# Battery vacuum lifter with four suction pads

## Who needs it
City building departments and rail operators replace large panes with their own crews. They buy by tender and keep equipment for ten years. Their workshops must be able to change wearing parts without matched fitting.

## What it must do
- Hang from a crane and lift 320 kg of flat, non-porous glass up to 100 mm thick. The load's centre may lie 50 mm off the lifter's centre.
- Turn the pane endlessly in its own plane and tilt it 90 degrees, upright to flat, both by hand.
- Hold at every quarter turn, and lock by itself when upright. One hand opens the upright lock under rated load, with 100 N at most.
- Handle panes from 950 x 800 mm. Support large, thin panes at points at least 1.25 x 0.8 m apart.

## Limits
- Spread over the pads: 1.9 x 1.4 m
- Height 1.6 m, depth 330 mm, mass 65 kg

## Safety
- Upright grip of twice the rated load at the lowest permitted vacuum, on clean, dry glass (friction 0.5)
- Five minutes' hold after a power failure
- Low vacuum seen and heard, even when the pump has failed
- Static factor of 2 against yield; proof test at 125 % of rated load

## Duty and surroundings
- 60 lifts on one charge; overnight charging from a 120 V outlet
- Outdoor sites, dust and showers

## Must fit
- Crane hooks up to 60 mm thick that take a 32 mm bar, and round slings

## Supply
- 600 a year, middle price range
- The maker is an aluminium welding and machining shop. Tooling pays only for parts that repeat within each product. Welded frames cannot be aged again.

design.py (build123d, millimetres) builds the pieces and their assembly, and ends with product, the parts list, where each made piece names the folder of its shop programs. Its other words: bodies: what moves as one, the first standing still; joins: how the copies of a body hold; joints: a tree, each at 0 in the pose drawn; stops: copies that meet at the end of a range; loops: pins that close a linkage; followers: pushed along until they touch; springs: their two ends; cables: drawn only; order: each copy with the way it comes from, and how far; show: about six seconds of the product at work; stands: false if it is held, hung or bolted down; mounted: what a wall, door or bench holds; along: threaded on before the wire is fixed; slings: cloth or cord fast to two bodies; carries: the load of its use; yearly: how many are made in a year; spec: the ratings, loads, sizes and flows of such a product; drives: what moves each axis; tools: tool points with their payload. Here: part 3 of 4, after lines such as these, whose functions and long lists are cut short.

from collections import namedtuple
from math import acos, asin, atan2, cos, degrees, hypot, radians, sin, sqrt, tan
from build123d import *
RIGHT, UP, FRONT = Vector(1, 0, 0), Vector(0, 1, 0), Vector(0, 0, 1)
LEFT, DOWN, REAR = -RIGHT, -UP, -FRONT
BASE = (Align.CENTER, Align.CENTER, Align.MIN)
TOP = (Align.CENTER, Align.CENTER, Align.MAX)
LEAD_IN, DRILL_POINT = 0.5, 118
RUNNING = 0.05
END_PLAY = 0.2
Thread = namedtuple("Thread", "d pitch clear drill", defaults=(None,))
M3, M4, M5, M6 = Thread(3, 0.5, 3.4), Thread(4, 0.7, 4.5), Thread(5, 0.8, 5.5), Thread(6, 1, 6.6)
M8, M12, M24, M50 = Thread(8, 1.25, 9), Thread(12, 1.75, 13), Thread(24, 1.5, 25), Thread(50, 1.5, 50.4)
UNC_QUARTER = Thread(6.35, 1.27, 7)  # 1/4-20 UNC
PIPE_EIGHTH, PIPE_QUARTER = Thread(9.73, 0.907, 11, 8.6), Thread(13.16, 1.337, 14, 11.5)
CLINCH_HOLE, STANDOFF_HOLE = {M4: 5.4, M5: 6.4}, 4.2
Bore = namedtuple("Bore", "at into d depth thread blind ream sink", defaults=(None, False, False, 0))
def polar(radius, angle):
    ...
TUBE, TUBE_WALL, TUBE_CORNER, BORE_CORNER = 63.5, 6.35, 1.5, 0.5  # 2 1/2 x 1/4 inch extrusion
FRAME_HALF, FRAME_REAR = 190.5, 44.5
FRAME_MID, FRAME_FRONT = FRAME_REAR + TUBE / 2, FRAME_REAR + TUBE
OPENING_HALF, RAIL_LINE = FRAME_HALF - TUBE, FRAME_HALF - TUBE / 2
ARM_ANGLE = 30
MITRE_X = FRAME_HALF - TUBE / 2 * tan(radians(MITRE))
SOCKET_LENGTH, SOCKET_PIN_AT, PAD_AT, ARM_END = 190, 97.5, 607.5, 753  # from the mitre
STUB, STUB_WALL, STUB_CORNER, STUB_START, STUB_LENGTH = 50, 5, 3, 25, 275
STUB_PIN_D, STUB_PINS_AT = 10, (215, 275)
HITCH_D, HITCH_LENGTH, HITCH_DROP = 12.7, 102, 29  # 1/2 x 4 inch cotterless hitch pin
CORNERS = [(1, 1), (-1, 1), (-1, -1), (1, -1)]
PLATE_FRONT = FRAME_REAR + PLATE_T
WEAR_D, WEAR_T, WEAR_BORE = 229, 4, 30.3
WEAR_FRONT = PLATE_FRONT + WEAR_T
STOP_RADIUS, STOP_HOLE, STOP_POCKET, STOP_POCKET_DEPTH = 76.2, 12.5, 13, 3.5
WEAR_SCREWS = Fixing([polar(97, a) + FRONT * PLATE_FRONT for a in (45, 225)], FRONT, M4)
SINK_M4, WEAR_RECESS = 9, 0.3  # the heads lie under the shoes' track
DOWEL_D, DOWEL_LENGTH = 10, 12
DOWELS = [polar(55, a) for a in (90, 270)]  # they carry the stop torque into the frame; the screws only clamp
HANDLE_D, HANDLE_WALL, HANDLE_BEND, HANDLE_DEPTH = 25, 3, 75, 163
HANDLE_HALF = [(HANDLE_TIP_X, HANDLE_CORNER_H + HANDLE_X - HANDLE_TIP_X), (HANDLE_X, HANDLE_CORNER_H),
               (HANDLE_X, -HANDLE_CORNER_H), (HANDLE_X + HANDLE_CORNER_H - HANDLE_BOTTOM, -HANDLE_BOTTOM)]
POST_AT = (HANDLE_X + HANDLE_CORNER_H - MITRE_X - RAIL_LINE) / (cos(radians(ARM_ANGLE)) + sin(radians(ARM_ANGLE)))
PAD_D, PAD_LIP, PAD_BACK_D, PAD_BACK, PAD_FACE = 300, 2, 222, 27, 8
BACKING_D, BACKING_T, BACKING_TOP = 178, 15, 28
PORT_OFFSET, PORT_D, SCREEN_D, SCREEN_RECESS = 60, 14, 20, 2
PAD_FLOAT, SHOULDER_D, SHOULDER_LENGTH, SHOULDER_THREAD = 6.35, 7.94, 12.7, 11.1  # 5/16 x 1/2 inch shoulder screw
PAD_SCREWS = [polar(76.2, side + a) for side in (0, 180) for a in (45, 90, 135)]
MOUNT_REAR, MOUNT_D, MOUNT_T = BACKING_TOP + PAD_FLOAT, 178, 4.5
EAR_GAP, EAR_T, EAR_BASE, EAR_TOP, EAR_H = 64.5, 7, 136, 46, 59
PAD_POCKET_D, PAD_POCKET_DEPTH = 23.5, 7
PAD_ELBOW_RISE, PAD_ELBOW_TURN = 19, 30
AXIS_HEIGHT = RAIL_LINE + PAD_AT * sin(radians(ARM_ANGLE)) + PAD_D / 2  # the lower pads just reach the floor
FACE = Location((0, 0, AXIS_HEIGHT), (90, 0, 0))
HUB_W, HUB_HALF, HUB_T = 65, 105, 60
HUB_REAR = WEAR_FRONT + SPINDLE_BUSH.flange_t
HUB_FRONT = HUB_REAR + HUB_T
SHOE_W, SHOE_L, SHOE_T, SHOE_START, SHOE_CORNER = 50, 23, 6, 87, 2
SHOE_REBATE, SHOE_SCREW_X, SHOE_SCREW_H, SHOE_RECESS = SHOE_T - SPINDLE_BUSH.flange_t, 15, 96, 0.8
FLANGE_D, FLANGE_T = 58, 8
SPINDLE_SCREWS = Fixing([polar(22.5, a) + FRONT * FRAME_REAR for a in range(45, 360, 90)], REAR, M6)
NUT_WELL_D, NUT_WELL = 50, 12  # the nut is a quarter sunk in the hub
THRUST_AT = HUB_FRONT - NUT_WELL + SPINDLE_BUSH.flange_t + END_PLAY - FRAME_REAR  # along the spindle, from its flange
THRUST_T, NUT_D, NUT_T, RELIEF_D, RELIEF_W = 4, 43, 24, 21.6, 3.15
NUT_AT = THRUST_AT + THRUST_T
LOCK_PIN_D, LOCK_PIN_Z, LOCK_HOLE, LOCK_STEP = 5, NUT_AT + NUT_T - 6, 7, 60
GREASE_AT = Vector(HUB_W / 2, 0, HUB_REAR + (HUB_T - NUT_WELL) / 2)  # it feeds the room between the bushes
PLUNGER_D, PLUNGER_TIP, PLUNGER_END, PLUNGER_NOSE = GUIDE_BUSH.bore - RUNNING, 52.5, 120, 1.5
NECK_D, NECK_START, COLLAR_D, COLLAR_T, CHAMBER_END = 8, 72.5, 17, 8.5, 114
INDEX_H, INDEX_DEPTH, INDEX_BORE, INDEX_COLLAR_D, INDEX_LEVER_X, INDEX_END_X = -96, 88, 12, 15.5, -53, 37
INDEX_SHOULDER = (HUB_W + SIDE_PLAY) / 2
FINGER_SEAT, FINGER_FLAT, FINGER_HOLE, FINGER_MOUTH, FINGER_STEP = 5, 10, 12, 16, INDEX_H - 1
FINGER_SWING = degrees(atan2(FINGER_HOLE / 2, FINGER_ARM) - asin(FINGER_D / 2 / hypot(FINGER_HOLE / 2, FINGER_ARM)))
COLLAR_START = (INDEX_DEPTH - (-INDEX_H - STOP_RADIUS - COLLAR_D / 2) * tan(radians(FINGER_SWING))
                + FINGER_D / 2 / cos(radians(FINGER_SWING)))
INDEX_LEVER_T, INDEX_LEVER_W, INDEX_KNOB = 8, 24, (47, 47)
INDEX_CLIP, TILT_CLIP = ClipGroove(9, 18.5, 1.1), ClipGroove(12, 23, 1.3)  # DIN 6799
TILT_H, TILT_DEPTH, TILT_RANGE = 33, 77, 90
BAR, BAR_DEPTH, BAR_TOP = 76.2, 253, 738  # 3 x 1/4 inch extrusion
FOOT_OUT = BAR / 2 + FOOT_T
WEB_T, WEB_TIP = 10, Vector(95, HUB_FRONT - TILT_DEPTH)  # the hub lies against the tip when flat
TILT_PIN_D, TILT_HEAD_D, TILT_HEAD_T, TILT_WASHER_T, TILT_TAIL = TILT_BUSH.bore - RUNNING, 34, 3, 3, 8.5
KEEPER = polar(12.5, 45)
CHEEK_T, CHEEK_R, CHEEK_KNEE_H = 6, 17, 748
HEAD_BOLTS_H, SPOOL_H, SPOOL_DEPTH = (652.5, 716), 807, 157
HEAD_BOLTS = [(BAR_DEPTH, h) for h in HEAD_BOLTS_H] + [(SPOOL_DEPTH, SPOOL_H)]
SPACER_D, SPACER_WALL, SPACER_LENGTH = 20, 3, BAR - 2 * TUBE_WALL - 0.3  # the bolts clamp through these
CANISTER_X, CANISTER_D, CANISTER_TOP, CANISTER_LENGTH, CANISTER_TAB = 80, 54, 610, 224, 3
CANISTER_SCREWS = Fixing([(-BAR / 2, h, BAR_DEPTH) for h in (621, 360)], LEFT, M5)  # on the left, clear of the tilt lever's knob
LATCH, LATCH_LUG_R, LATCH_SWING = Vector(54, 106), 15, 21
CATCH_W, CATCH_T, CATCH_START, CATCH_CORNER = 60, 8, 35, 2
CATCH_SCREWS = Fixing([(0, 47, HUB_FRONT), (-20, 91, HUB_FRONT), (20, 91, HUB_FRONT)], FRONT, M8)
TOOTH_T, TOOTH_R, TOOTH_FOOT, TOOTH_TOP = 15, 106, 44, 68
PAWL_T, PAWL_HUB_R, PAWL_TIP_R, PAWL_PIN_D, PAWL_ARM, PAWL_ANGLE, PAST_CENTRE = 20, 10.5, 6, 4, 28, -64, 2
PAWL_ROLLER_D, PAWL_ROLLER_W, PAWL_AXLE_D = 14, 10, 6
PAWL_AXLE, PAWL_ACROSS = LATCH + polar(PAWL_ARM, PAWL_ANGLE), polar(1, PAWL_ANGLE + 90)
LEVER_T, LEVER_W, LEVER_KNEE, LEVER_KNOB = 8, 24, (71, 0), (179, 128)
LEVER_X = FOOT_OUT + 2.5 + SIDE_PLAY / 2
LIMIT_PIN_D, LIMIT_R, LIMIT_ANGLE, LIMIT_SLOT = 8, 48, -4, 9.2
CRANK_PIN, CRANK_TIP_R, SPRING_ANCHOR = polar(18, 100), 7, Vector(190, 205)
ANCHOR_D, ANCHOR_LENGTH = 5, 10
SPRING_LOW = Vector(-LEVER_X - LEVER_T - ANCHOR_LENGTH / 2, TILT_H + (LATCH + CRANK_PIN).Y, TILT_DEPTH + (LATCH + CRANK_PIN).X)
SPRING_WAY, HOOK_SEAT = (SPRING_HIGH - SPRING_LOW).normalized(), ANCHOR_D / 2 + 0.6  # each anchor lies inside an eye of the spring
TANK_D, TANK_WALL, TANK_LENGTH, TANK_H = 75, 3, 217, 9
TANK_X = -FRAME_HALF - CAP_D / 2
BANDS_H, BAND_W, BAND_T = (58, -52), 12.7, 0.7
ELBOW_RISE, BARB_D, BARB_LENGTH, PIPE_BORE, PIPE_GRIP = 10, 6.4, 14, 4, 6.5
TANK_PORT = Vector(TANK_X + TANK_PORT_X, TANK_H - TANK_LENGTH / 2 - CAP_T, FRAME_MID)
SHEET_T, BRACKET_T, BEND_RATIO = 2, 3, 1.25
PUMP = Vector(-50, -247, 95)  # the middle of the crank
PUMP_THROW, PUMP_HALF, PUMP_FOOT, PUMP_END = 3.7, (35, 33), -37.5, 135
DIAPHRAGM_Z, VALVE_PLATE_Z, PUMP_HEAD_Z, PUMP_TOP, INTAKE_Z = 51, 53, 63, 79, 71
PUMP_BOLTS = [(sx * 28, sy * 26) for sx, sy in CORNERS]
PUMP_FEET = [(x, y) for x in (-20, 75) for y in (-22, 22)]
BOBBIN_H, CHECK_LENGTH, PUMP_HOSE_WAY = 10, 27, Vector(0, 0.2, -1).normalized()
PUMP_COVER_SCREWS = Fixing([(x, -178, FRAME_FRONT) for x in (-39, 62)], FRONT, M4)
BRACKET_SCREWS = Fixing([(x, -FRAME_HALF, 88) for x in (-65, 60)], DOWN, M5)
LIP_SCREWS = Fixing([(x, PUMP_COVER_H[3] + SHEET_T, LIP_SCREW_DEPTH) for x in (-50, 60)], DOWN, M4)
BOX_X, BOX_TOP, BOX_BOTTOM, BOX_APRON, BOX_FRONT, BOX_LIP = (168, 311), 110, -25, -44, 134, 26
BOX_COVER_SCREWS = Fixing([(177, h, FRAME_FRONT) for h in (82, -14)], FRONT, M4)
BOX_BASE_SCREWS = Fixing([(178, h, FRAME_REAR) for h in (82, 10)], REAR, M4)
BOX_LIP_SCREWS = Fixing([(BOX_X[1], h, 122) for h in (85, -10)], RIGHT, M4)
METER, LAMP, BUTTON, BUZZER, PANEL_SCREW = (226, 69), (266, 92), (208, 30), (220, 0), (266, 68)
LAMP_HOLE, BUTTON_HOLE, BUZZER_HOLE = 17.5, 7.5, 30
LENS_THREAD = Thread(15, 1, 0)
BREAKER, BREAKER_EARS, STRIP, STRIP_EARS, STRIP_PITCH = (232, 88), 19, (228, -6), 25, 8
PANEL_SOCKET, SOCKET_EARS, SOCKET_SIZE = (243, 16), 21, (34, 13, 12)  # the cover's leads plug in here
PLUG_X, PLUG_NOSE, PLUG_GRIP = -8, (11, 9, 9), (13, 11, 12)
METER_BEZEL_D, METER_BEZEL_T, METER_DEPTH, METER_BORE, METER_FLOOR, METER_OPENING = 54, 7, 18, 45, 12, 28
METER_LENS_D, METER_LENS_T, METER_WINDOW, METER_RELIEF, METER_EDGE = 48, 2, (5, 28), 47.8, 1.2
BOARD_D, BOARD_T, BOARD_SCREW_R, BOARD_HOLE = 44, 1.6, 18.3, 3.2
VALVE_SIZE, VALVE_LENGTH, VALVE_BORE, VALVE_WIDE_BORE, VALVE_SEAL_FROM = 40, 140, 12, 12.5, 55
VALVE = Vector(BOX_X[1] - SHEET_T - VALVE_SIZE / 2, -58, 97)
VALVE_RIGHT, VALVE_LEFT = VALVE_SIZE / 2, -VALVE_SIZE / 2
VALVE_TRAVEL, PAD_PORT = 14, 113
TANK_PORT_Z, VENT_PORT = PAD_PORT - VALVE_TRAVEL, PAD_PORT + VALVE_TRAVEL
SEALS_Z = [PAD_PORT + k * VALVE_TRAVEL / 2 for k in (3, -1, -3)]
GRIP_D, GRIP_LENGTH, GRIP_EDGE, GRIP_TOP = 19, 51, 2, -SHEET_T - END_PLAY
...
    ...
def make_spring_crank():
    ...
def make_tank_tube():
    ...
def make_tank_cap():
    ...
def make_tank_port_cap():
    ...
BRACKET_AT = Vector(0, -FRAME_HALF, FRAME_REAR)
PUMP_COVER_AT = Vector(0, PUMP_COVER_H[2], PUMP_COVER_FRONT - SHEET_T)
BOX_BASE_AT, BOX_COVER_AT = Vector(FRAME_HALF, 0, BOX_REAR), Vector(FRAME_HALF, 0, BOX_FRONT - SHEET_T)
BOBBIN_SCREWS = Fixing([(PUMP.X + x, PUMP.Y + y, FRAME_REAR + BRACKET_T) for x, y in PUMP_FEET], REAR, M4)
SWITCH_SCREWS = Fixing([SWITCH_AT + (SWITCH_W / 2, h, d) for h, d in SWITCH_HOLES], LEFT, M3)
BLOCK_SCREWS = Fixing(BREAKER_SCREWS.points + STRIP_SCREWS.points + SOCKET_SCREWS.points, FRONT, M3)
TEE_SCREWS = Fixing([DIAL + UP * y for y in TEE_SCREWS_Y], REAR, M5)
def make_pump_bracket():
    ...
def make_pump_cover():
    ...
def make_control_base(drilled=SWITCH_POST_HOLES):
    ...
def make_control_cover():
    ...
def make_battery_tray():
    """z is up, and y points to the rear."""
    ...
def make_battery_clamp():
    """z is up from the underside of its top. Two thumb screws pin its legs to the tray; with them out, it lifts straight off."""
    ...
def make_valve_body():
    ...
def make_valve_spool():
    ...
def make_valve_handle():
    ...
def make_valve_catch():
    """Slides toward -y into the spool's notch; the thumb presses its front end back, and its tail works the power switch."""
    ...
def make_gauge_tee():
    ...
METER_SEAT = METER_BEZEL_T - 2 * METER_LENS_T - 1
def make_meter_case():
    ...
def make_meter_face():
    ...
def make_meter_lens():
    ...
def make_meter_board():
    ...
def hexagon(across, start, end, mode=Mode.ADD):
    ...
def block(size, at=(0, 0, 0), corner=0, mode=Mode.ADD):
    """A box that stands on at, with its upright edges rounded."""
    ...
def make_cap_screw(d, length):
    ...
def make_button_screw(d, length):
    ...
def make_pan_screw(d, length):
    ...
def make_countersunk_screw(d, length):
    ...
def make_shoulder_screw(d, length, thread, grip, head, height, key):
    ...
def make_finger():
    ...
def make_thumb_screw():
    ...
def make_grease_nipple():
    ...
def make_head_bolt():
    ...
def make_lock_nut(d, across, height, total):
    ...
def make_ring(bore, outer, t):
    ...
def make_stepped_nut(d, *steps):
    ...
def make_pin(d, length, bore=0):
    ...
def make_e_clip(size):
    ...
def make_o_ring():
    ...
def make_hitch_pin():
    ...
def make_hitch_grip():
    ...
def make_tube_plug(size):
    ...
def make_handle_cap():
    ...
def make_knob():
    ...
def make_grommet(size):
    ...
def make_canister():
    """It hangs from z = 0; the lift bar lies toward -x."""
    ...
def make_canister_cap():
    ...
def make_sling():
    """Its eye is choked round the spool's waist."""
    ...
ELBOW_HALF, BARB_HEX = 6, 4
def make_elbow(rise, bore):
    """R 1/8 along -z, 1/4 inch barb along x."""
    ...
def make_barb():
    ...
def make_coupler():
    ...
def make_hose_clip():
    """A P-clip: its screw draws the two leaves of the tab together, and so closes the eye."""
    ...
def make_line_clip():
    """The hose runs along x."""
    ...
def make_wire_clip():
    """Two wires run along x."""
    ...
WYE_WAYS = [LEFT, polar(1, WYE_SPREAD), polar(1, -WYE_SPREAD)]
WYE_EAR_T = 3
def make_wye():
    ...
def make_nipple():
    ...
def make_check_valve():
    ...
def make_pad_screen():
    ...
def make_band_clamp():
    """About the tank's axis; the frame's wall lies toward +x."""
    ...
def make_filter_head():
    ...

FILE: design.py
def make_filter_bowl():
    with BuildPart() as bowl:
        revolve(half_section((14, -14), (16, -14), (16, -62), (12, -70), (7, -72), (7, -80), (0, -80), (0, -70), (11, -68), (14, -61)), Axis.Z)
    return bowl.part


def make_filter_element():
    with BuildPart() as element:
        round_step(14, -44, -10)
        round_step(9, -42, -10, Mode.SUBTRACT)
        drill([Bore(Vector(0, 7, z), DOWN, PIPE_BORE, 14) for z in (-20, -28, -36)])  # its pores
    return element.part


def make_filter_drain():
    with BuildPart() as drain:
        round_step(7, -87, -80)
        round_step(16, -93, -87)
        chamfer(rim(drain, 16, -93), 1)
    return drain.part


DIAL_D, DIAL_T, DIAL_FACE = 54, 24, 28


def make_dial_case():
    top = DIAL_STEM + DIAL_T
    with BuildPart() as case:
        round_step(PIPE_EIGHTH.d, -PIPE_GRIP, 0)
        block((11, 11, DIAL_STEM))
        round_step(DIAL_D, DIAL_STEM, top)
        fillet(rim(case, DIAL_D, top), 2)
        round_step(DIAL_D - 8, DIAL_FACE - 1, top, Mode.SUBTRACT)
        round_step(DIAL_D - 10, DIAL_STEM + 3, top, Mode.SUBTRACT)
        round_step(2, -PIPE_GRIP, DIAL_STEM, Mode.SUBTRACT)
    return case.part


def make_dial_face():
    with BuildPart() as face:
        round_step(DIAL_D - 8, DIAL_FACE - 1, DIAL_FACE)
        with Locations((0, 0, DIAL_FACE)), PolarLocations(18, 11, 45, 270, endpoint=True):
            Box(5, 0.8, 0.6, mode=Mode.SUBTRACT)
    return face.part


def make_dial_needle():
    with BuildPart() as needle:
        round_step(5, DIAL_FACE, DIAL_FACE + 2)
        with BuildSketch(Plane.XY.offset(DIAL_FACE + 1)):
            add(link_outline(1.3, polar(18, 45), 0.4))
        extrude(amount=0.6)
    return needle.part


# ======== Bought electric parts. Terminals are 4.8 mm tabs; the battery's are 6.3 mm.
TAB_H = 6


def tabs(points, z):
    for x, y in points:
        block((0.8, 4.8, TAB_H), (x, y, z))


def make_battery():
    length, width, height = BATTERY_SIZE
    with BuildPart() as battery:
        block((length - 1, width - 1, height - 14), corner=3)
        block((length, width, 14), (0, 0, height - 14), 3)
        for x, y in BATTERY_TABS:
            block((3, 6.3, 4), (x - 3, y, height))
            block((9, 6.3, 0.8), (x + 1.5, y, height + 3.2))
    return battery.part


def make_fuse_holder():
    """It pushes onto a battery tab, which enters along x at the origin."""
    with BuildPart() as holder:
        block(FUSE_SIZE, (FUSE_SIZE[0] / 2, 0, -3), 2)
        Box(12, 6.3, 0.72, mode=Mode.SUBTRACT)
    return holder.part


def make_block(size, corner):
    with BuildPart() as pad:
        block(size, corner=corner)
    return pad.part


def make_battery_foot():
    with BuildPart() as foot:
        Cone(4.2, 5, BATTERY_FOOT, align=TOP)
    return foot.part


def make_charger():
    with BuildPart() as charger:
        block(CHARGER_SIZE, corner=6)
        fillet(charger.edges().group_by(Axis.Z)[-1], 4)
        block((2 * CHARGER_EARS + 12, 16, 3), corner=4)
        with Locations((0, 0, CHARGER_SIZE[2])), GridLocations(8, 0, 9, 1):
            Box(2, 36, 2, mode=Mode.SUBTRACT)
        drill([Bore(RIGHT * side * CHARGER_EARS, FRONT, M4.clear, 3) for side in (1, -1)])
    return charger.part


CONNECTOR_LENGTH = 44


def make_connector():
    with BuildPart() as connector:
        block((14, 10, CONNECTOR_LENGTH), (0, 0, -CONNECTOR_LENGTH / 2), 4)
        chamfer(connector.edges().group_by(Axis.Z)[0] + connector.edges().group_by(Axis.Z)[-1], 1.5)
        groove(9, -0.5, 0.5)
    return connector.part


def make_mains_plug():
    with BuildPart() as plug:
        block((28, 20, 24), (0, 0, -8), 6)
        with Locations((0, 0, -8)):
            Cone(5, 8, PLUG_TAIL - 8, align=TOP)
        for side in (1, -1):
            block((1.5, 6.3, 10), (side * 6.35, 0, 16))  # NEMA 1-15 blades
    return plug.part


BREAKER_H, BREAKER_TABS = 14, [(-6, 0), (6, 0)]
STRIP_H, STRIP_TABS = 9, [(k * STRIP_PITCH, row * 5) for row in (1, -1) for k in range(-2, 3)]


def make_eared_block(size, ears, terminals):
    with BuildPart() as unit:
        block(size, corner=2)
        block((2 * ears + 8, 10, 2), corner=3)
        tabs(terminals, size[2])
        drill([Bore(RIGHT * side * ears, FRONT, M3.clear, 2) for side in (1, -1)])
    return unit.part


SOCKET_TABS = [(x, y) for x in (5, 12) for y in (3.5, -3.5)]


def plug_nose(z, mode=Mode.ADD):
    """One corner is cut off, so that the plug fits one way only."""
    with BuildSketch(Plane((PLUG_X, 0, z))) as nose:
        Rectangle(*PLUG_NOSE[:2])
        chamfer(nose.vertices().sort_by_distance(PLUG_NOSE)[0], 3)
    extrude(nose.sketch, PLUG_NOSE[2], mode=mode)


def make_panel_socket():
    with BuildPart() as socket:
        add(make_eared_block(SOCKET_SIZE, SOCKET_EARS, SOCKET_TABS))
        plug_nose(SOCKET_SIZE[2] - PLUG_NOSE[2], Mode.SUBTRACT)
    return socket.part


def make_panel_plug():
    with BuildPart() as plug:
        plug_nose(SOCKET_SIZE[2] - PLUG_NOSE[2])
        block(PLUG_GRIP, (PLUG_X, 0, SOCKET_SIZE[2]), 2)
    return plug.part


VACUUM_SWITCH_H, VACUUM_SWITCH_TABS = 40, [(0, 6), (0, -6)]


def make_vacuum_switch():
    with BuildPart() as switch:
        round_step(PIPE_QUARTER.d, -7, 0)
        hexagon(19, 0, 8)
        round_step(28, 8, VACUUM_SWITCH_H)
        chamfer(rim(switch, 28, VACUUM_SWITCH_H), 2)
        with Locations((8, 0)):
            round_step(6.4, VACUUM_SWITCH_H, VACUUM_SWITCH_H + 4)
        tabs(VACUUM_SWITCH_TABS, VACUUM_SWITCH_H)
        round_step(3, -7, 6, Mode.SUBTRACT)
    return switch.part


SWITCH_SIZE = (SWITCH_W, 28, 16)
ROLLER_AT = Vector(SWITCH_AT.X, ROLLER_PIVOT.Y - ROLLER_ARM, VALVE.Z - VALVE_SIZE / 2 - TAIL_GAP - SHEET_T - ROLLER_D / 2)


def make_roller_switch():
    pivot = ROLLER_PIVOT - SWITCH_AT
    with BuildPart() as switch:
        Box(*SWITCH_SIZE)
        for side in (1, -1):
            block((2, 5, 6), (side * 4, pivot.Y - 0.5, SWITCH_SIZE[2] / 2))
            with Locations((0, SWITCH_SIZE[1] / 2 + TAB_H / 2, side * 4)):
                Box(4.8, TAB_H, 0.8)
        drill([Bore(Vector(SWITCH_W / 2, h, d), LEFT, 3.1, SWITCH_W) for h, d in SWITCH_HOLES] + [Bore(pivot + RIGHT * SWITCH_W / 2, LEFT, 2.1, SWITCH_W)])
    return switch.part


def make_switch_roller():
    reach = ROLLER_AT - ROLLER_PIVOT
    with BuildPart() as lever:
        with BuildSketch(Plane.YZ):
            add(link_outline(1.2, (reach.Y, reach.Z), 0.6))
            with Locations((reach.Y, reach.Z)):
                Circle(ROLLER_D / 2)
        extrude(amount=2.8, both=True)
        Cylinder(1, SWITCH_W, rotation=(0, 90, 0))
    return lever.part


LAMP_DEPTH, LAMP_TABS, BUZZER_DEPTH, BUZZER_TABS, BUTTON_DEPTH = 24, [(-4, 0), (4, 0)], 20, [(-7, 0), (7, 0)], 19.1


def make_lamp_holder():
    with BuildPart() as holder:
        round_step(28, 0, 4)
        chamfer(rim(holder, 28, 4), 1.5)
        round_step(LAMP_HOLE - 0.5, -LAMP_DEPTH, 0)
        round_step(LENS_THREAD.d, 4, 8)
        round_step(9.2, -10, 8, Mode.SUBTRACT)  # BA9s socket
        tabs(LAMP_TABS, -LAMP_DEPTH - TAB_H)
    return holder.part


def make_bulb():
    with BuildPart() as bulb:
        round_step(9.2, -10, 12)
        fillet(rim(bulb, 9.2, 12), 4)
    return bulb.part


def make_lamp_lens():
    with BuildPart() as lens:
        round_step(23, 4, 17)
        fillet(rim(lens, 23, 17), 8)
        round_step(LENS_THREAD.d, 4, 13, Mode.SUBTRACT)
    return lens.part


def make_buzzer():
    with BuildPart() as buzzer:
        round_step(40, 0, 7)
        fillet(rim(buzzer, 40, 7), 3)
        round_step(BUZZER_HOLE - 0.5, -BUZZER_DEPTH, 0)
        for outer in (28, 16):
            extrude(ring_section(outer, outer - 3, Plane.XY.offset(6)), 1, mode=Mode.SUBTRACT)
        round_step(5, -2, 7, Mode.SUBTRACT)
        tabs(BUZZER_TABS, -BUZZER_DEPTH - TAB_H)
    return buzzer.part


BUTTON_THREAD = Thread(7, 0.75, BUTTON_HOLE)


def make_button_nut():
    with BuildPart() as nut:
        hexagon(10, 0, 2)
        round_step(BUTTON_THREAD.d, 0, 2, Mode.SUBTRACT)
    return nut.part


def make_test_button():
    with BuildPart() as button:
        round_step(9.5, -14, -SHEET_T)
        round_step(BUTTON_THREAD.d, -SHEET_T, 3)
        round_step(4, 3, 8)
        for side in (1, -1):
            block((2, 0.6, BUTTON_DEPTH - 14), (side * 2, 0, -BUTTON_DEPTH))
    return button.part


# ======== The bought diaphragm pump, about its crank
PUMP_WALL_X, PUMP_SHAFT, ECCENTRIC_D, ROD_BEARING_D, ROD_W, ROD_HEAD_D, CHAMBER_D = 27, 8, 17, 35, 10, 30, 52
ROD_TOP = DIAPHRAGM_Z - PUMP_THROW


def along_crank(d, start, end, mode=Mode.ADD, z=0):
    with Locations(Plane((start, 0, z), z_dir=RIGHT)):
        Cylinder(d / 2, end - start, align=BASE, mode=mode)


def pump_bolt_holes(start, depth, d=M4.clear):
    drill([Bore(Vector(x, y, start), FRONT, d, depth) for x, y in PUMP_BOLTS])


def make_pump_case():
    x, y = PUMP_HALF
    with BuildPart() as case:
        block((2 * x, 2 * y, DIAPHRAGM_Z - PUMP_FOOT), (0, 0, PUMP_FOOT), 6)
        block((90, 2 * y - 6, 4.5), (40, 0, PUMP_FOOT), 6)
        for foot in PUMP_FEET[2:]:
            with Locations(foot):
                round_step(10, PUMP_FOOT, PUMP_FOOT + 8)
        along_crank(54, 4 - x, PUMP_WALL_X, Mode.SUBTRACT)
        round_step(CHAMBER_D - 2, 0, DIAPHRAGM_Z, Mode.SUBTRACT)
        along_crank(22, PUMP_WALL_X, x, Mode.SUBTRACT)
        with Locations((2 - x, 0, 0)), GridLocations(0, 10, 1, 4):
            Box(4.2, 4, 26, mode=Mode.SUBTRACT)
        pump_bolt_holes(DIAPHRAGM_Z - 10, 10, M4.d)
        drill([Bore(Vector(fx, fy, PUMP_FOOT), FRONT, M4.d, 8) for fx, fy in PUMP_FEET])
    return case.part


def make_pump_motor():
    with BuildPart() as motor:
        along_crank(2 * PUMP_HALF[1] - 1, PUMP_HALF[0], PUMP_END)
        chamfer(motor.edges().filter_by(GeomType.CIRCLE).sort_by(Axis.X)[-1], 3)
        along_crank(58, PUMP_HALF[0], PUMP_END - 10, Mode.SUBTRACT)
        along_crank(22, PUMP_END - 10, PUMP_END - 3, Mode.SUBTRACT)
        for turn in (0, 180):  # magnets and brushes
            with BuildSketch(Plane.YZ.offset(48)):
                SlotArc(Edge.make_circle(25.6, start_angle=turn + 30, end_angle=turn + 150), 7)
            extrude(amount=55)
            with Locations(Rot(turn, 0, 0)):
                with Locations((115, 0, 9.1)):
                    Box(8, 6, 21, align=BASE)
    return motor.part


def make_pump_rotor():
    with BuildPart() as rotor:
        along_crank(PUMP_SHAFT - RUNNING, -16, PUMP_END - 3.5)
        along_crank(ECCENTRIC_D - RUNNING, -ROD_W / 2, ROD_W / 2, z=-PUMP_THROW)
        along_crank(26, -15, -ROD_W / 2 - END_PLAY, z=PUMP_THROW)
        along_crank(12, ROD_W / 2 + END_PLAY, PUMP_WALL_X - END_PLAY, z=-1.5)
        along_crank(43, 50, 100)
        along_crank(18, 109, 122)
        along_crank(12, 122, PUMP_END - 10 - END_PLAY)
    return rotor.part


def make_pump_rod():
    """About its big end."""
    with BuildPart() as rod:
        along_crank(ROD_BEARING_D + 7, -ROD_W / 2, ROD_W / 2)
        block((ROD_W - 2, 12, DIAPHRAGM_Z - 4))
        round_step(ROD_HEAD_D, DIAPHRAGM_Z - 4, DIAPHRAGM_Z)
        along_crank(ROD_BEARING_D, -ROD_W / 2, ROD_W / 2, Mode.SUBTRACT)
        round_step(M5.d, DIAPHRAGM_Z - 10, DIAPHRAGM_Z, Mode.SUBTRACT)
    return rod.part


def make_pump_clamp():
    with BuildPart() as clamp:
        round_step(M5.d, DIAPHRAGM_Z - 8, VALVE_PLATE_Z)
        with Locations((0, 0, VALVE_PLATE_Z)):
            Cone(ROD_HEAD_D / 2, ROD_HEAD_D / 2 - 3, 2, align=BASE)
    return clamp.part

def make_pump_diaphragm():
    t, squeeze, inner, outer = VALVE_PLATE_Z - DIAPHRAGM_Z, 0.2, ROD_HEAD_D / 2, CHAMBER_D / 2 - 1
    line = [(M5.d / 2, ROD_TOP), (inner, ROD_TOP), (outer, DIAPHRAGM_Z), (31, DIAPHRAGM_Z)]
    with BuildPart() as diaphragm:
        revolve(half_section(*[(r, z - squeeze) for r, z in line], *[(r, z + t + squeeze) for r, z in reversed(line)]), Axis.Z)
    return diaphragm.part


PUMP_PORT_X, PUMP_CEILING = 12, VALVE_PLATE_Z + PUMP_THROW + 2.5


def make_pump_valve_plate():
    with BuildPart() as plate:
        block((2 * PUMP_HALF[0], 2 * PUMP_HALF[1], PUMP_HEAD_Z - DIAPHRAGM_Z), (0, 0, DIAPHRAGM_Z), 6)
        round_step(62, DIAPHRAGM_Z, VALVE_PLATE_Z, Mode.SUBTRACT)
        with Locations((0, 0, VALVE_PLATE_Z)):
            Cone(CHAMBER_D / 2, ROD_HEAD_D / 2 + 4, PUMP_CEILING - VALVE_PLATE_Z, align=BASE, mode=Mode.SUBTRACT)
        block((10, 22, 1.5), (-PUMP_PORT_X, 0, PUMP_CEILING), 2, Mode.SUBTRACT)
        drill([Bore(Vector(side * PUMP_PORT_X, 5, PUMP_CEILING), FRONT, 5, 5) for side in (1, -1)])
        pump_bolt_holes(DIAPHRAGM_Z, PUMP_HEAD_Z - DIAPHRAGM_Z)
    return plate.part


def make_pump_flapper():
    """A reed, with the keeper and screw at its root."""
    with BuildPart() as flapper:
        block((8, 20, 0.2), corner=2)
        block((8, 6, 0.5), (0, -7, 0.2), 2)
        with Locations((0, -7)):
            round_step(4, 0.7, 1.3)
    return flapper.part


def make_pump_head():
    x, y = PUMP_HALF
    with BuildPart() as head:
        block((2 * x, 2 * y, PUMP_TOP - PUMP_HEAD_Z), (0, 0, PUMP_HEAD_Z), 6)
        for side in (1, -1):
            block((20, 30, 12), (side * PUMP_PORT_X, 0, PUMP_HEAD_Z), 4, Mode.SUBTRACT)
            drill([Bore(Vector(side * x, 0, INTAKE_Z), LEFT * side, 6, 16)])
        drill([Bore(Vector(-x, 0, INTAKE_Z), RIGHT, PIPE_EIGHTH.d, 8)])
        pump_bolt_holes(PUMP_HEAD_Z, PUMP_TOP - PUMP_HEAD_Z)
    return head.part


def make_bobbin():
    with BuildPart() as bobbin:
        round_step(15, -BOBBIN_H, 0)
        round_step(M4.d, 0, 6)
        round_step(M4.d, -BOBBIN_H, -BOBBIN_H + 6.5, Mode.SUBTRACT)
    return bobbin.part


# ======== Places
def at(point, way=FRONT, x_way=None):
    """A piece's origin at (x, h, d), with its z along way."""
    way = Vector(way)
    x_way = x_way or (RIGHT if abs(way.X) < 0.99 else FRONT)
    return FACE * Plane(point, Vector(x_way) - way * way.dot(Vector(x_way)), way).location


def beside(x, point=(0, 0), way=LEFT):
    """A point (d, h) about the tilt pin, at x."""
    point = Vector(point)
    return at((x, TILT_H + point.Y, TILT_DEPTH + point.X), way)


def screws(fixing, grip):
    return [at(Vector(p) + fixing.way * grip, fixing.way) for p in fixing.points]


def behind(fixing, grip):
    return [at(Vector(p) - fixing.way * grip, -fixing.way) for p in fixing.points]


def arm_way(sx, sy):
    return Vector(sx * cos(radians(ARM_ANGLE)), sy * sin(radians(ARM_ANGLE)))


def arm_side(sx, sy):
    """Square to an arm, toward its hose."""
    return Vector(-sx * sin(radians(ARM_ANGLE)), sy * cos(radians(ARM_ANGLE)))


def arm_point(sx, sy, along, aside=0, d=FRAME_MID):
    return Vector(sx * MITRE_X, sy * RAIL_LINE, d) + arm_way(sx, sy) * along + arm_side(sx, sy) * aside


def on_arms(along, d=FRAME_MID):
    return [at(arm_point(*c, along, 0, d), FRONT, arm_way(*c)) for c in CORNERS]


def on_pads(d):
    """Each pad is turned so that its port lies on the hose's side."""
    return [at(arm_point(sx, sy, PAD_AT, 0, d), FRONT, arm_way(sx, sy) * sx * sy) for sx, sy in CORNERS]


def pad_barb_way(sx, sy):
    return arm_side(sx, sy) * sin(radians(PAD_ELBOW_TURN)) - arm_way(sx, sy) * cos(radians(PAD_ELBOW_TURN))


def handle_way(sx):
    return Vector(-sx, 1).normalized()


# The lower sockets' pins hang on their detent balls; all pad pins go in from above.
HITCH_PINS = ([(arm_point(sx, sy, SOCKET_PIN_AT, TUBE / 2 + HITCH_DROP * (sy < 0)), arm_side(sx, sy)) for sx, sy in CORNERS]
              + [(arm_point(sx, sy, PAD_AT, sy * (EAR_GAP / 2 + EAR_T - 0.6)), arm_side(sx, sy) * sy) for sx, sy in CORNERS])
INDEX = Vector(0, INDEX_H, INDEX_DEPTH)
FINGER = Vector(0, FINGER_WAY.Y, FINGER_WAY.X)
PAWL_PIN_WAY = Vector(0, PAWL_ACROSS.Y, PAWL_ACROSS.X)
LATCH_AT = Vector(0, TILT_H + LATCH.Y, TILT_DEPTH + LATCH.X)
BATTERY_AT = Vector(BATTERY_X, FRAME_HALF, BATTERY_DEPTH)
BATTERY_TOP = SHEET_T + BATTERY_FOOT + BATTERY_SIZE[2]
BATTERY_MINUS, BATTERY_PLUS = [BATTERY_AT + (x, BATTERY_TOP + 3.6, y) for x, y in BATTERY_TABS]
INTAKE = PUMP + (-PUMP_HALF[0], 0, INTAKE_Z)
VACUUM_SWITCH = VALVE + (VALVE_LEFT, TANK_PORT_Z, 0)
VALVE_ELBOW = VALVE + (0, TANK_PORT_Z, -VALVE_SIZE / 2)
FILTER_INLET = FILTER + RIGHT * FILTER_W / 2
METER_AT = Vector(*METER, BOX_FRONT)
TANK_HOSE_WAY = (RIGHT + REAR).normalized()
CLIPS = [Vector(sx * CLIP_X, sy * CLIP_H, CLIP_DEPTH) for sx, sy in CORNERS]

if __name__ == "__main__":
    valve, battery, pump, meter, index = at(VALVE, UP), at(BATTERY_AT, UP), at(PUMP), at(METER_AT), at(INDEX, LEFT)
    dial, air_filter, lamp = at(DIAL + FRONT * TEE_HEIGHT), at(FILTER, UP), at((*LAMP, BOX_FRONT))
    socket, arm, stub, post, foot, cheek = make_socket(), make_arm(), make_arm_stub(), make_handle_post(), make_foot_plate(), make_head_cheek()
    pad, backing, mount, pad_spring, screen = make_pad(), make_pad_backing(), make_pad_mount(), make_pad_spring(), make_pad_screen()
    spindle_bush, tilt_bush, latch_bush, shoe = make_spindle_bush(), make_tilt_bush(), make_latch_bush(), make_hub_shoe()
    spacer, wire_grommet, line_clip, wire_clip = make_head_spacer(), make_grommet(WIRE_GROMMET), make_line_clip(), make_wire_clip()
    hitch_pin, hitch_grip, stub_pin = make_hitch_pin(), make_hitch_grip(), make_pin(STUB_PIN_D, 60, 7)
    arm_plug, handle_cap, knob, band = make_tube_plug(TUBE), make_handle_cap(), make_knob(), make_band_clamp()
    elbow, pad_elbow, hose_barb = make_elbow(ELBOW_RISE, PIPE_BORE), make_elbow(PAD_ELBOW_RISE, PIPE_BORE), make_barb()
    wye, clip, coupler, connector, flapper, bobbin = make_wye(), make_hose_clip(), make_coupler(), make_connector(), make_pump_flapper(), make_bobbin()
    pad_screw = make_shoulder_screw(SHOULDER_D, SHOULDER_LENGTH, UNC_QUARTER, SHOULDER_THREAD, 11.1, 5.6, 4)
    anchor = make_shoulder_screw(ANCHOR_D, ANCHOR_LENGTH, M4, 7, 9, 3, 2.5)
    guide_screw = make_shoulder_screw(GUIDE_D, GUIDE_LENGTH, M4, 6, 8, 3, 2.5)
    pan_m3, pan_m4, pan_m5, button_m5 = make_pan_screw(3, 10), make_pan_screw(4, 8), make_pan_screw(5, 10), make_button_screw(5, 10)
    sunk_m4, cap_m6, button_m8, head_bolt = make_countersunk_screw(4, 12), make_cap_screw(6, 16), make_button_screw(8, 20), make_head_bolt()
    pump_bolt, long_m4, switch_screw = make_pan_screw(4, 35), make_pan_screw(4, 10), make_pan_screw(3, 16)
    tray_screw = make_button_screw(5, 8)
    head_nut, nut_m3, washer_m14, wide_washer = make_lock_nut(12, 18, 10.8, 14.4), make_lock_nut(3, 5.5, 2.4, 4), make_ring(15, 28, 2.5), make_ring(5.3, 15, 1.2)
    clinch_nut, tray_nut = make_stepped_nut(4, (CLINCH_HOLE[M4], -0.9, 0), (7.9, 0, 2)), make_stepped_nut(5, (CLINCH_HOLE[M5], -0.9, 0), (8.7, 0, 2))
    o_ring, pump_bearing, switch_post = make_o_ring(), make_ring(PUMP_SHAFT, 22, 7), make_ring(3, STANDOFF_HOLE, SWITCH_POST)
    battery_foot, foam, thumb_screw, dowel = make_battery_foot(), make_block(FOAM_SIZE, 2), make_thumb_screw(), make_pin(DOWEL_D, DOWEL_LENGTH)
    assembly = Compound(children=[
        at((0, SPOOL_H, SPOOL_DEPTH), UP) * make_sling(),  # Sling-1

        at(BAR_AT) * make_lift_bar(),  # Lift bar-1
        *[beside(x) * foot for x in (FOOT_OUT, -BAR / 2)],  # Foot plate
        at((0, TILT_H + WEB_TIP.Y, TILT_DEPTH + WEB_TIP.X), (UP + REAR).normalized(), UP + FRONT) * make_foot_web(),  # Foot web-1
        at((0, BAR_TOP, BAR_DEPTH), UP) * make_tube_plug(BAR),  # Bar plug-1
        *[at((x, SPOOL_H, SPOOL_DEPTH), LEFT) * cheek for x in (BAR / 2 + CHEEK_T, -BAR / 2)],  # Head cheek
        *[at((SPACER_LENGTH / 2, h, BAR_DEPTH), LEFT) * spacer for h in HEAD_BOLTS_H],  # Head spacer
        at((0, SPOOL_H, SPOOL_DEPTH), LEFT) * make_lift_spool(),  # Lift spool-1
        *[at((-BAR / 2 - CHEEK_T, h, d), LEFT) * head_bolt for d, h in HEAD_BOLTS],  # Head bolt
        *[at((BAR / 2 + CHEEK_T, h, d), RIGHT) * head_nut for d, h in HEAD_BOLTS],  # Head nut
        at((-CANISTER_X, CANISTER_TOP, BAR_DEPTH), UP, LEFT) * make_canister(),  # Canister-1
        at((-CANISTER_X, CANISTER_TOP - CANISTER_LENGTH, BAR_DEPTH), UP, LEFT) * make_canister_cap(),  # Canister cap-1
        *[p * pan_m5 for p in screws(CANISTER_SCREWS, CANISTER_TAB)],  # Canister screw
        beside(FOOT_OUT) * make_tilt_pin(),  # Tilt pin-1
        beside(FOOT_OUT + TILT_HEAD_T, KEEPER, RIGHT) * make_cap_screw(4, 12),  # Keeper screw-1
        beside(-FOOT_OUT) * make_ring(17, 30, TILT_WASHER_T),  # Tilt washer-1
        beside(FOOT_OUT - TILT_GROOVE) * make_e_clip(TILT_CLIP),  # Tilt clip-1
        *[beside(side * FOOT_OUT, LATCH, LEFT * side) * latch_bush for side in (1, -1)],  # Latch bush
        *[beside(side * FOOT_OUT, LATCH, RIGHT * side) * washer_m14 for side in (1, -1)],  # Latch washer
        beside(-FOOT_OUT - ANCHOR_LENGTH, SPRING_ANCHOR) * anchor,  # Spring anchor-1
        at(SPRING_LOW - SPRING_WAY * HOOK_SEAT, SPRING_WAY, FRONT) * make_latch_spring(),  # Latch spring-1

        beside(0, LATCH) * make_latch_shaft(),  # Latch shaft-1
        beside(PAWL_T / 2, LATCH) * Rot(0, 0, PAWL_ANGLE) * make_pawl(),  # Pawl-1
        beside(PAWL_ROLLER_W / 2, PAWL_AXLE) * make_pawl_roller(),  # Pawl roller-1
        beside(PAWL_T / 2, PAWL_AXLE) * make_pin(PAWL_AXLE_D, PAWL_T),  # Roller axle-1
        at(LATCH_AT - PAWL_PIN_WAY * 10, PAWL_PIN_WAY) * make_pin(PAWL_PIN_D, 20, 2.4),  # Pawl pin-1
        beside(LEVER_X + LEVER_T, LATCH) * make_tilt_lever(),  # Tilt lever-1
        beside(LEVER_X + LEVER_T, LATCH + polar(LIMIT_R, LIMIT_ANGLE)) * make_pin(LIMIT_PIN_D, 20, 5),  # Limit pin-1
        beside(LEVER_X + LEVER_T, LATCH + Vector(LEVER_KNOB), RIGHT) * knob,  # Tilt knob-1
        beside(-LEVER_X, LATCH) * make_spring_crank(),  # Spring crank-1
        beside(-LEVER_X - LEVER_T - ANCHOR_LENGTH, LATCH + CRANK_PIN) * anchor,  # Crank pin-1
        *[beside(side * (LEVER_X + LEVER_T), LATCH, RIGHT * side) * wide_washer for side in (1, -1)],  # Shaft washer
        *[beside(side * (LEVER_X + LEVER_T + 1.2), LATCH, RIGHT * side) * button_m5 for side in (1, -1)],  # Shaft screw

        at(HUB_AT) * make_hub(),  # Hub-1
        *[at((0, 0, d), way) * spindle_bush for d, way in ((HUB_REAR, FRONT), (HUB_FRONT - NUT_WELL, REAR))],  # Spindle bush
        *[beside(side * HUB_W / 2, way=LEFT * side) * tilt_bush for side in (1, -1)],  # Tilt bush
        at((0, -STOP_RADIUS, HUB_REAR)) * make_plunger_bush(),  # Plunger bush-1
        at(GREASE_AT, RIGHT) * make_grease_nipple(),  # Grease nipple-1
        *[at((0, side * SHOE_START, HUB_REAR + SHOE_REBATE), REAR, LEFT * side) * shoe for side in (1, -1)],  # Hub shoe
        *[at((sx * SHOE_SCREW_X, sy * SHOE_SCREW_H, WEAR_FRONT + SHOE_RECESS), REAR) * sunk_m4 for sx, sy in CORNERS],  # Shoe screw
        at(FRONT * HUB_FRONT) * make_catch_plate(),  # Catch plate-1
        beside(TOOTH_T / 2) * make_catch_tooth(),  # Catch tooth-1
        *[p * button_m8 for p in screws(CATCH_SCREWS, CATCH_T)],  # Catch screw
        at((0, -STOP_RADIUS, COLLAR_START + COLLAR_T)) * make_plunger_spring(),  # Plunger spring-1
        at((0, -STOP_RADIUS, PLUNGER_TIP)) * make_plunger(),  # Plunger-1
        index * Rot(0, 0, FINGER_SWING) * make_index_shaft(),  # Index shaft-1
        at(INDEX - FINGER * FINGER_SEAT, -FINGER) * make_finger(),  # Finger-1
        index * Pos(0, 0, -INDEX_SHOULDER - INDEX_CLIP.t) * make_e_clip(INDEX_CLIP),  # Index clip-1
        index * Pos(0, 0, -INDEX_LEVER_X) * make_rotation_lever(),  # Rotation lever-1
        index * Pos(*INDEX_KNOB, INDEX_LEVER_T - INDEX_LEVER_X) * knob,  # Rotation knob-1
        index * Pos(0, 0, INDEX_LEVER_T - INDEX_LEVER_X) * wide_washer,  # Lever washer-1
        index * Pos(0, 0, INDEX_LEVER_T - INDEX_LEVER_X + 1.2) * button_m5,  # Lever screw-1

        at(PLATE_AT) * make_frame_plate(),  # Frame plate-1
        at(TOP_RAIL_AT) * make_top_rail(),  # Top rail-1
        at(BOTTOM_RAIL_AT) * make_bottom_rail(),  # Bottom rail-1
        at(LEFT_SIDE_AT) * make_left_side(),  # Left side-1
        at(RIGHT_SIDE_AT) * make_right_side(),  # Right side-1
        *[at(arm_point(sx, sy, 0), FRONT * sx * sy, arm_way(sx, sy)) * socket for sx, sy in CORNERS],  # Socket
        *[at(arm_point(sx, sy, POST_AT, 0, FRAME_FRONT), FRONT, (-sx, sy, 0)) * post for sx, sy in CORNERS],  # Handle post
        at(FRONT * HANDLE_DEPTH) * make_handle(),  # Handle-1
        *[at((sx * HANDLE_HALF[0][0], HANDLE_HALF[0][1], HANDLE_DEPTH), handle_way(sx)) * handle_cap for sx in (1, -1)],  # Handle cap
        at(FRONT * PLATE_FRONT) * make_wear_plate(),  # Wear plate-1
        *[at(p + FRONT * (WEAR_FRONT - LEAD_IN), REAR) * dowel for p in DOWELS],  # Wear dowel
        *[p * sunk_m4 for p in screws(WEAR_SCREWS, WEAR_T - WEAR_RECESS)],  # Wear screw
        at(PLATE_AT) * make_spindle(),  # Spindle-1
        *[p * cap_m6 for p in screws(SPINDLE_SCREWS, FLANGE_T)],  # Spindle screw
        at(PLATE_AT + FRONT * THRUST_AT) * make_ring(M24.clear, 44, THRUST_T),  # Thrust washer-1
        at(PLATE_AT + FRONT * NUT_AT) * make_spindle_nut(),  # Spindle nut-1
        at(PLATE_AT + FRONT * LOCK_PIN_Z - LOCK_WAY * 20, LOCK_WAY) * make_pin(LOCK_PIN_D, 40, 3),  # Lock pin-1

        *[p * arm for p in on_arms(SOCKET_LENGTH)],  # Arm
        *[p * stub for p in on_arms(STUB_START)],  # Arm stub
        *[at(arm_point(*c, along, -30), arm_side(*c)) * stub_pin for c in CORNERS for along in STUB_PINS_AT],  # Stub pin
        *[at(arm_point(*c, ARM_END), arm_way(*c), FRONT) * arm_plug for c in CORNERS],  # Arm plug
        *[at(point, way, FRONT) * hitch_pin for point, way in HITCH_PINS],  # Hitch pin
        *[at(point, way, FRONT) * hitch_grip for point, way in HITCH_PINS],  # Hitch grip
        *[p * mount for p in on_pads(MOUNT_REAR)],  # Pad mount
        *[p * pad_spring for p in on_pads(BACKING_TOP - PAD_POCKET_DEPTH)],  # Pad spring
        *[p * pad for p in on_pads(0)],  # Pad
        *[p * backing for p in on_pads(BACKING_TOP - BACKING_T)],  # Pad backing
        *[p * Pos(hole) * pad_screw for p in on_pads(BACKING_TOP + SHOULDER_LENGTH) for hole in PAD_SCREWS],  # Pad screw
        *[p * Pos(0, PORT_OFFSET) * screen for p in on_pads(PAD_FACE + SCREEN_RECESS - 1)],  # Pad screen
        *[at(arm_point(*c, PAD_AT, PORT_OFFSET, BACKING_TOP), FRONT, pad_barb_way(*c)) * pad_elbow for c in CORNERS],  # Pad elbow

        at((TANK_X, TANK_H, FRAME_MID), UP) * make_tank_tube(),  # Tank tube-1
        at((TANK_X, TANK_H + TANK_LENGTH / 2, FRAME_MID), UP) * make_tank_cap(),  # Tank cap-1
        at((TANK_X, TANK_H - TANK_LENGTH / 2, FRAME_MID), DOWN) * make_tank_port_cap(),  # Tank port cap-1
        at(TANK_PORT, DOWN, TANK_HOSE_WAY) * elbow,  # Tank elbow-1
        *[at((TANK_X, h, FRAME_MID), UP) * band for h in BANDS_H],  # Band clamp

        at(BRACKET_AT) * make_pump_bracket(),  # Pump bracket-1
        *[p * clinch_nut for p in behind(LIP_SCREWS, BRACKET_T)],  # Bracket nut
        *[p * pan_m5 for p in screws(BRACKET_SCREWS, BRACKET_T)],  # Bracket screw
        *[pump * Pos(x, y, PUMP_FOOT) * bobbin for x, y in PUMP_FEET],  # Pump mount
        *[p * pan_m4 for p in screws(BOBBIN_SCREWS, BRACKET_T)],  # Mount screw
        pump * make_pump_case(),  # Pump case-1
        pump * make_pump_motor(),  # Pump motor-1
        *[at(PUMP + RIGHT * x, RIGHT) * pump_bearing for x in (PUMP_WALL_X, PUMP_END - 10)],  # Pump bearing
        pump * make_pump_rotor(),  # Pump rotor-1
        at(PUMP + (-ROD_W / 2, 0, -PUMP_THROW), RIGHT) * make_ring(ECCENTRIC_D, ROD_BEARING_D, ROD_W),  # Pump rod bearing-1
        pump * Pos(0, 0, -PUMP_THROW) * make_pump_rod(),  # Pump rod-1
        pump * Pos(0, 0, -PUMP_THROW) * make_pump_clamp(),  # Pump clamp-1
        pump * make_pump_diaphragm(),  # Pump diaphragm-1
        pump * make_pump_valve_plate(),  # Pump valve plate-1
        *[pump * p * flapper for p in (Pos(PUMP_PORT_X, 0, PUMP_HEAD_Z), Pos(-PUMP_PORT_X, 0, PUMP_CEILING + 1.5) * Rot(0, 180, 0))],  # Pump flapper
        pump * make_pump_head(),  # Pump head-1
        *[pump * Pos(x, y, PUMP_TOP) * pump_bolt for x, y in PUMP_BOLTS],  # Pump bolt
        at(INTAKE, LEFT) * make_check_valve(),  # Check valve-1
        at(INTAKE + LEFT * CHECK_LENGTH, LEFT, PUMP_HOSE_WAY) * elbow,  # Pump elbow-1
        at(PUMP_PLUG) * connector,  # Pump plug-1
        at(PUMP_COVER_AT) * make_pump_cover(),  # Pump cover-1
        *[p * pan_m4 for p in screws(PUMP_COVER_SCREWS, SHEET_T) + screws(LIP_SCREWS, SHEET_T)],  # Pump cover screw

        at(BOX_BASE_AT) * make_control_base(),  # Control base-1
        *[p * pan_m4 for p in screws(BOX_BASE_SCREWS, SHEET_T)],  # Base screw
        *[p * clinch_nut for p in behind(BOX_LIP_SCREWS, SHEET_T)],  # Base nut
        at(HOSE_ENTRY) * make_grommet(HOSE_GROMMET),  # Hose grommet-1
        *[at(entry) * wire_grommet for entry in (SUPPLY_ENTRY, MOTOR_ENTRY)],  # Wire grommet
        valve * make_valve_body(),  # Valve body-1
        *[p * pan_m5 for p in screws(VALVE_SCREWS, SHEET_T)],  # Valve screw
        valve * make_valve_spool(),  # Valve spool-1
        *[valve * Pos(0, 0, z) * o_ring for z in SEALS_Z],  # Spool seal
        valve * Pos(0, 0, GRIP_TOP) * make_valve_handle(),  # Valve handle-1
        valve * Pos(0, 0, -SHEET_T) * make_valve_catch(),  # Valve catch-1
        at(VALVE + (0, THUMB_SPRING_Z, VALVE_SIZE / 2 - THUMB_POCKET[1])) * make_catch_spring(),  # Catch spring-1
        *[at(VALVE + (0, -GUIDE_LENGTH, side * CATCH_GUIDE), DOWN) * guide_screw for side in (1, -1)],  # Guide screw
        at(VALVE_ELBOW, REAR, LEFT) * elbow,  # Valve elbow-1
        at(VACUUM_SWITCH, LEFT) * make_vacuum_switch(),  # Vacuum switch-1
        *[p * switch_post for p in screws(SWITCH_SCREWS, -SWITCH_POST)],  # Switch post
        at(SWITCH_AT) * make_roller_switch(),  # Roller switch-1
        at(ROLLER_PIVOT) * make_switch_roller(),  # Switch roller-1
        *[p * switch_screw for p in screws(SWITCH_SCREWS, SWITCH_W)],  # Switch screw
        at((*BREAKER, FRAME_REAR)) * make_eared_block((28, 18, BREAKER_H), BREAKER_EARS, BREAKER_TABS),  # Breaker-1
        at((*STRIP, FRAME_REAR)) * make_eared_block((40, 20, STRIP_H), STRIP_EARS, STRIP_TABS),  # Terminal block-1
        at((*PANEL_SOCKET, FRAME_REAR)) * make_panel_socket(),  # Panel socket-1
        at((*PANEL_SOCKET, FRAME_REAR)) * make_panel_plug(),  # Panel plug-1
        *[p * pan_m3 for p in screws(BLOCK_SCREWS, 2)],  # Block screw
        *[p * nut_m3 for p in behind(BLOCK_SCREWS, SHEET_T)],  # Block nut
        at(VALVE + (VALVE_RIGHT, PAD_PORT, 0), RIGHT) * make_nipple(),  # Nipple-1
        air_filter * make_filter_head(),  # Filter head-1
        air_filter * make_filter_element(),  # Filter element-1
        air_filter * make_filter_bowl(),  # Filter bowl-1
        air_filter * make_filter_drain(),  # Filter drain-1
        at(FILTER_INLET, RIGHT, DOWN) * elbow,  # Filter elbow-1
        at(DIAL) * make_gauge_tee(),  # Gauge tee-1
        *[p * pan_m5 for p in screws(TEE_SCREWS, SHEET_T)],  # Tee screw
        *[at(DIAL + way * TEE_W / 2 + FRONT * TEE_RUN_Z, way) * hose_barb for way in (RIGHT, LEFT)],  # Tee barb
        dial * make_dial_case(),  # Vacuum gauge-1
        dial * make_dial_face(),  # Gauge dial-1
        dial * make_dial_needle(),  # Gauge needle-1
        dial * Pos(0, 0, DIAL_STEM + DIAL_T - 2.5) * make_pin(DIAL_D - 8, 2),  # Gauge glass-1

        at(BOX_COVER_AT) * make_control_cover(),  # Control cover-1
        *[p * pan_m4 for p in screws(BOX_COVER_SCREWS, SHEET_T) + screws(BOX_LIP_SCREWS, SHEET_T)],  # Control cover screw
        meter * make_meter_case(),  # Meter case-1

        meter * Pos(0, 0, METER_FLOOR - METER_DEPTH) * make_meter_board(),  # Meter board-1
        *[meter * Pos(hole.at + FRONT * BOARD_T) * pan_m3 for hole in METER_HOLES],  # Board screw
        meter * Pos(0, 0, METER_SEAT) * make_meter_face(),  # Meter face-1
        meter * Pos(0, 0, METER_SEAT + METER_LENS_T) * make_meter_lens(),  # Meter lens-1
        at(METER_AT + REAR * SHEET_T, REAR) * make_ring(M50.d, 58, 6),  # Meter nut-1
        lamp * make_lamp_holder(),  # Lamp holder-1
        lamp * make_bulb(),  # Lamp bulb-1
        lamp * make_lamp_lens(),  # Lamp lens-1
        at((*LAMP, BOX_FRONT - SHEET_T), REAR) * make_ring(LAMP_HOLE - 0.5, 22, 4),  # Lamp nut-1
        at((*BUZZER, BOX_FRONT)) * make_buzzer(),  # Buzzer-1
        at((*BUZZER, BOX_FRONT - SHEET_T), REAR) * make_ring(BUZZER_HOLE - 0.5, 36, 5),  # Buzzer nut-1
        at((*BUTTON, BOX_FRONT)) * make_test_button(),  # Test button-1
        at((*BUTTON, BOX_FRONT)) * make_button_nut(),  # Button nut-1
        at((*PANEL_SCREW, BOX_FRONT)) * long_m4,  # Saddle screw-1
        at((*PANEL_SCREW, BOX_FRONT - SHEET_T), REAR) * make_stepped_nut(4, (12, 0, 2), (7, 2, 6), (12, 6, 8)),  # Wire saddle-1

        battery * make_battery_tray(),  # Battery tray-1
        *[p * tray_screw for p in screws(TRAY_SCREWS, SHEET_T)],  # Tray screw
        *[at(BATTERY_AT + way * (TRAY_SIZE[0] / 2 - SHEET_T) + UP * TRAY_NUT_Z, -way) * tray_nut for way in (RIGHT, LEFT)],  # Tray nut
        *[battery * Pos(sx * 64, sy * 22, SHEET_T + BATTERY_FOOT) * battery_foot for sx, sy in CORNERS],  # Battery foot
        battery * Pos(0, 0, SHEET_T + BATTERY_FOOT) * make_battery(),  # Battery-1
        at(BATTERY_PLUS, UP) * make_fuse_holder(),  # Fuse holder-1
        *[battery * Pos(x, 0, CLAMP_HEIGHT - SHEET_T - FOAM_SIZE[2]) * foam for x in (-35, 25)],  # Battery pad
        battery * Pos(0, 0, CLAMP_HEIGHT - SHEET_T) * make_battery_clamp(),  # Battery clamp-1
        *[at(BATTERY_AT + way * (TRAY_SIZE[0] / 2 + CLAMP_PLAY + SHEET_T) + UP * TRAY_NUT_Z, way) * thumb_screw for way in (RIGHT, LEFT)],  # Thumb screw
        *[at(BATTERY_AT + (CHARGER_X + side * CHARGER_EARS, CLAMP_HEIGHT - SHEET_T, 0), DOWN) * clinch_nut for side in (1, -1)],  # Clamp nut
        battery * Pos(CHARGER_X, 0, CLAMP_HEIGHT) * make_charger(),  # Charger-1
        *[battery * Pos(CHARGER_X + side * CHARGER_EARS, 0, CLAMP_HEIGHT + 3) * pan_m4 for side in (1, -1)],  # Charger screw
        at(BATTERY_PLUG, UP) * connector,  # Battery plug-1
        at(CHARGER_PLUG, RIGHT, UP) * connector,  # Charger plug-1
        at(MAINS_PLUG, DOWN) * make_mains_plug(),  # Mains plug-1

        *[at(CLIP_SCREWS[sy].points[sx < 0], UP * sy, CLIP_WAYS[sx] * sx * sy) * clip for sx, sy in CORNERS],  # Hose clip
        *[screws(CLIP_SCREWS[sy], CLIP_TAB)[sx < 0] * long_m4 for sx, sy in CORNERS],  # Clip screw
        *[at(p, CLIP_WAYS[sx], UP) * coupler for p, (sx, sy) in zip(CLIPS, CORNERS)],  # Coupler
        *[FACE * plane.location * wye for plane in WYES],  # Wye
        *[screws(fixing, WYE_EAR_T)[0] * pan_m4 for fixing in WYE_SCREWS],  # Wye screw
        *[FACE * plane.location * line_clip for plane in LINE_CLIPS],  # Line clip
        *[FACE * plane.location * wire_clip for plane in WIRE_CLIPS],  # Wire clip
        *[screws(fixing, LINE_CLIP_T)[0] * pan_m4 for fixing in LINE_SCREWS],  # Line screw
    ])


# ======== Hoses and wires
def world(point):
    return [round(v, 2) for v in (point[0], -point[2], point[1] + AXIS_HEIGHT)] if isinstance(point, tuple) else world(tuple(point))


def heading(way):
    x, h, d = Vector(way).normalized()
    return [round(v, 4) for v in (x, -d, h)]


def run(corners, bend):
    """Stations along straight runs between corners, joined by arcs of radius bend."""
    corners = [Vector(c) for c in corners]
    ways = [(b - a).normalized() for a, b in zip(corners, corners[1:])]
    stations = [(corners[0], ways[0])]
    for corner, before, after in zip(corners[1:], ways, ways[1:]):
        half = acos(max(-1, min(1, before.dot(after)))) / 2
        if half < 0.01:
            continue
        stations.append((corner - before * bend * tan(half), before))
        if half > 0.5:
            stations.append((corner + (after - before).normalized() * bend * (1 / cos(half) - 1), before + after))
        stations.append((corner + after * bend * tan(half), after))
    return stations + [(corners[-1], ways[-1])]


def cable(d, finish, stations, last_body="frame"):
    bodies = ["frame"] * (len(stations) - 1) + [last_body]
    return {"d": d, "finish": finish, "through": [[body, world(p), heading(way)] for body, (p, way) in zip(bodies, stations)]}


def hose(*corners, bend=HOSE_BEND):
    return cable(HOSE_D, HOSE_RED, run(corners, bend))


def wire(colour, d, *corners):
    return cable(d, colour + " rubber", run(corners, 3.2 * d))


def helix(start, axis, first, second, radius, pitch, turns):
    """Stations at each eighth of a turn; it starts toward first from its axis and turns toward second."""
    angles = [radians(45 * k) for k in range(round(8 * turns) + 1)]
    rise = pitch / radians(360)
    return [(start + axis * rise * a + (first * cos(a) + second * sin(a)) * radius, axis * rise + (second * cos(a) - first * sin(a)) * radius) for a in angles]


def coiled_hose(k):
    (sx, sy), clip, lay = CORNERS[k], CLIPS[k], COILS[k]
    way, side, barb_way = arm_way(sx, sy) + arm_side(sx, sy) * lay.sag / (lay.pitch * lay.turns), arm_side(sx, sy), pad_barb_way(sx, sy)
    coil = helix(arm_point(sx, sy, lay.start, lay.offset, COIL_DEPTH), way, REAR, side, lay.radius, lay.pitch, lay.turns)[:-2]
    root = arm_point(sx, sy, PAD_AT, PORT_OFFSET, BACKING_TOP + PAD_ELBOW_RISE) + barb_way * ELBOW_HALF
    lead = run([clip + CLIP_WAYS[sx] * CLIP_LENGTH / 2, clip + CLIP_WAYS[sx] * 32, coil[0][0] - coil[0][1].normalized() * 22, coil[0][0]], HOSE_BEND)
    tail = run([coil[-1][0], coil[-1][0] + coil[-1][1].normalized() * 42 + FRONT * 16, root + barb_way * 36, root], HOSE_BEND)
    return cable(HOSE_D, HOSE_RED, lead[:-1] + coil + tail[1:], f"pad {k + 1}")


def wye_leg(plane, leg, reach=0):
    return plane.from_local_coords(FRONT * WYE_RISE + WYE_WAYS[leg] * (WYE_LEG + reach))


def from_wye(plane, leg, reach):
    return wye_leg(plane, leg), wye_leg(plane, leg, reach)


def to_clip(k):
    """From behind the rail round its edge to a coupler."""
    (sx, sy), clip = CORNERS[k], CLIPS[k]
    return (sx * 72, sy * 184, HOSE_DEPTH), clip - CLIP_WAYS[sx] * 36, clip - CLIP_WAYS[sx] * CLIP_LENGTH / 2


def terminal(origin, tab, height, way, lead):
    """A tab's tip, and the point straight out from it where its wire turns."""
    tip = Vector(origin) + Vector(tab) + way * (height + TAB_H)
    return tip, tip + way * lead


def strip(k, lead):
    return terminal((*STRIP, FRAME_REAR), STRIP_TABS[k], STRIP_H, FRONT, lead)[::-1]
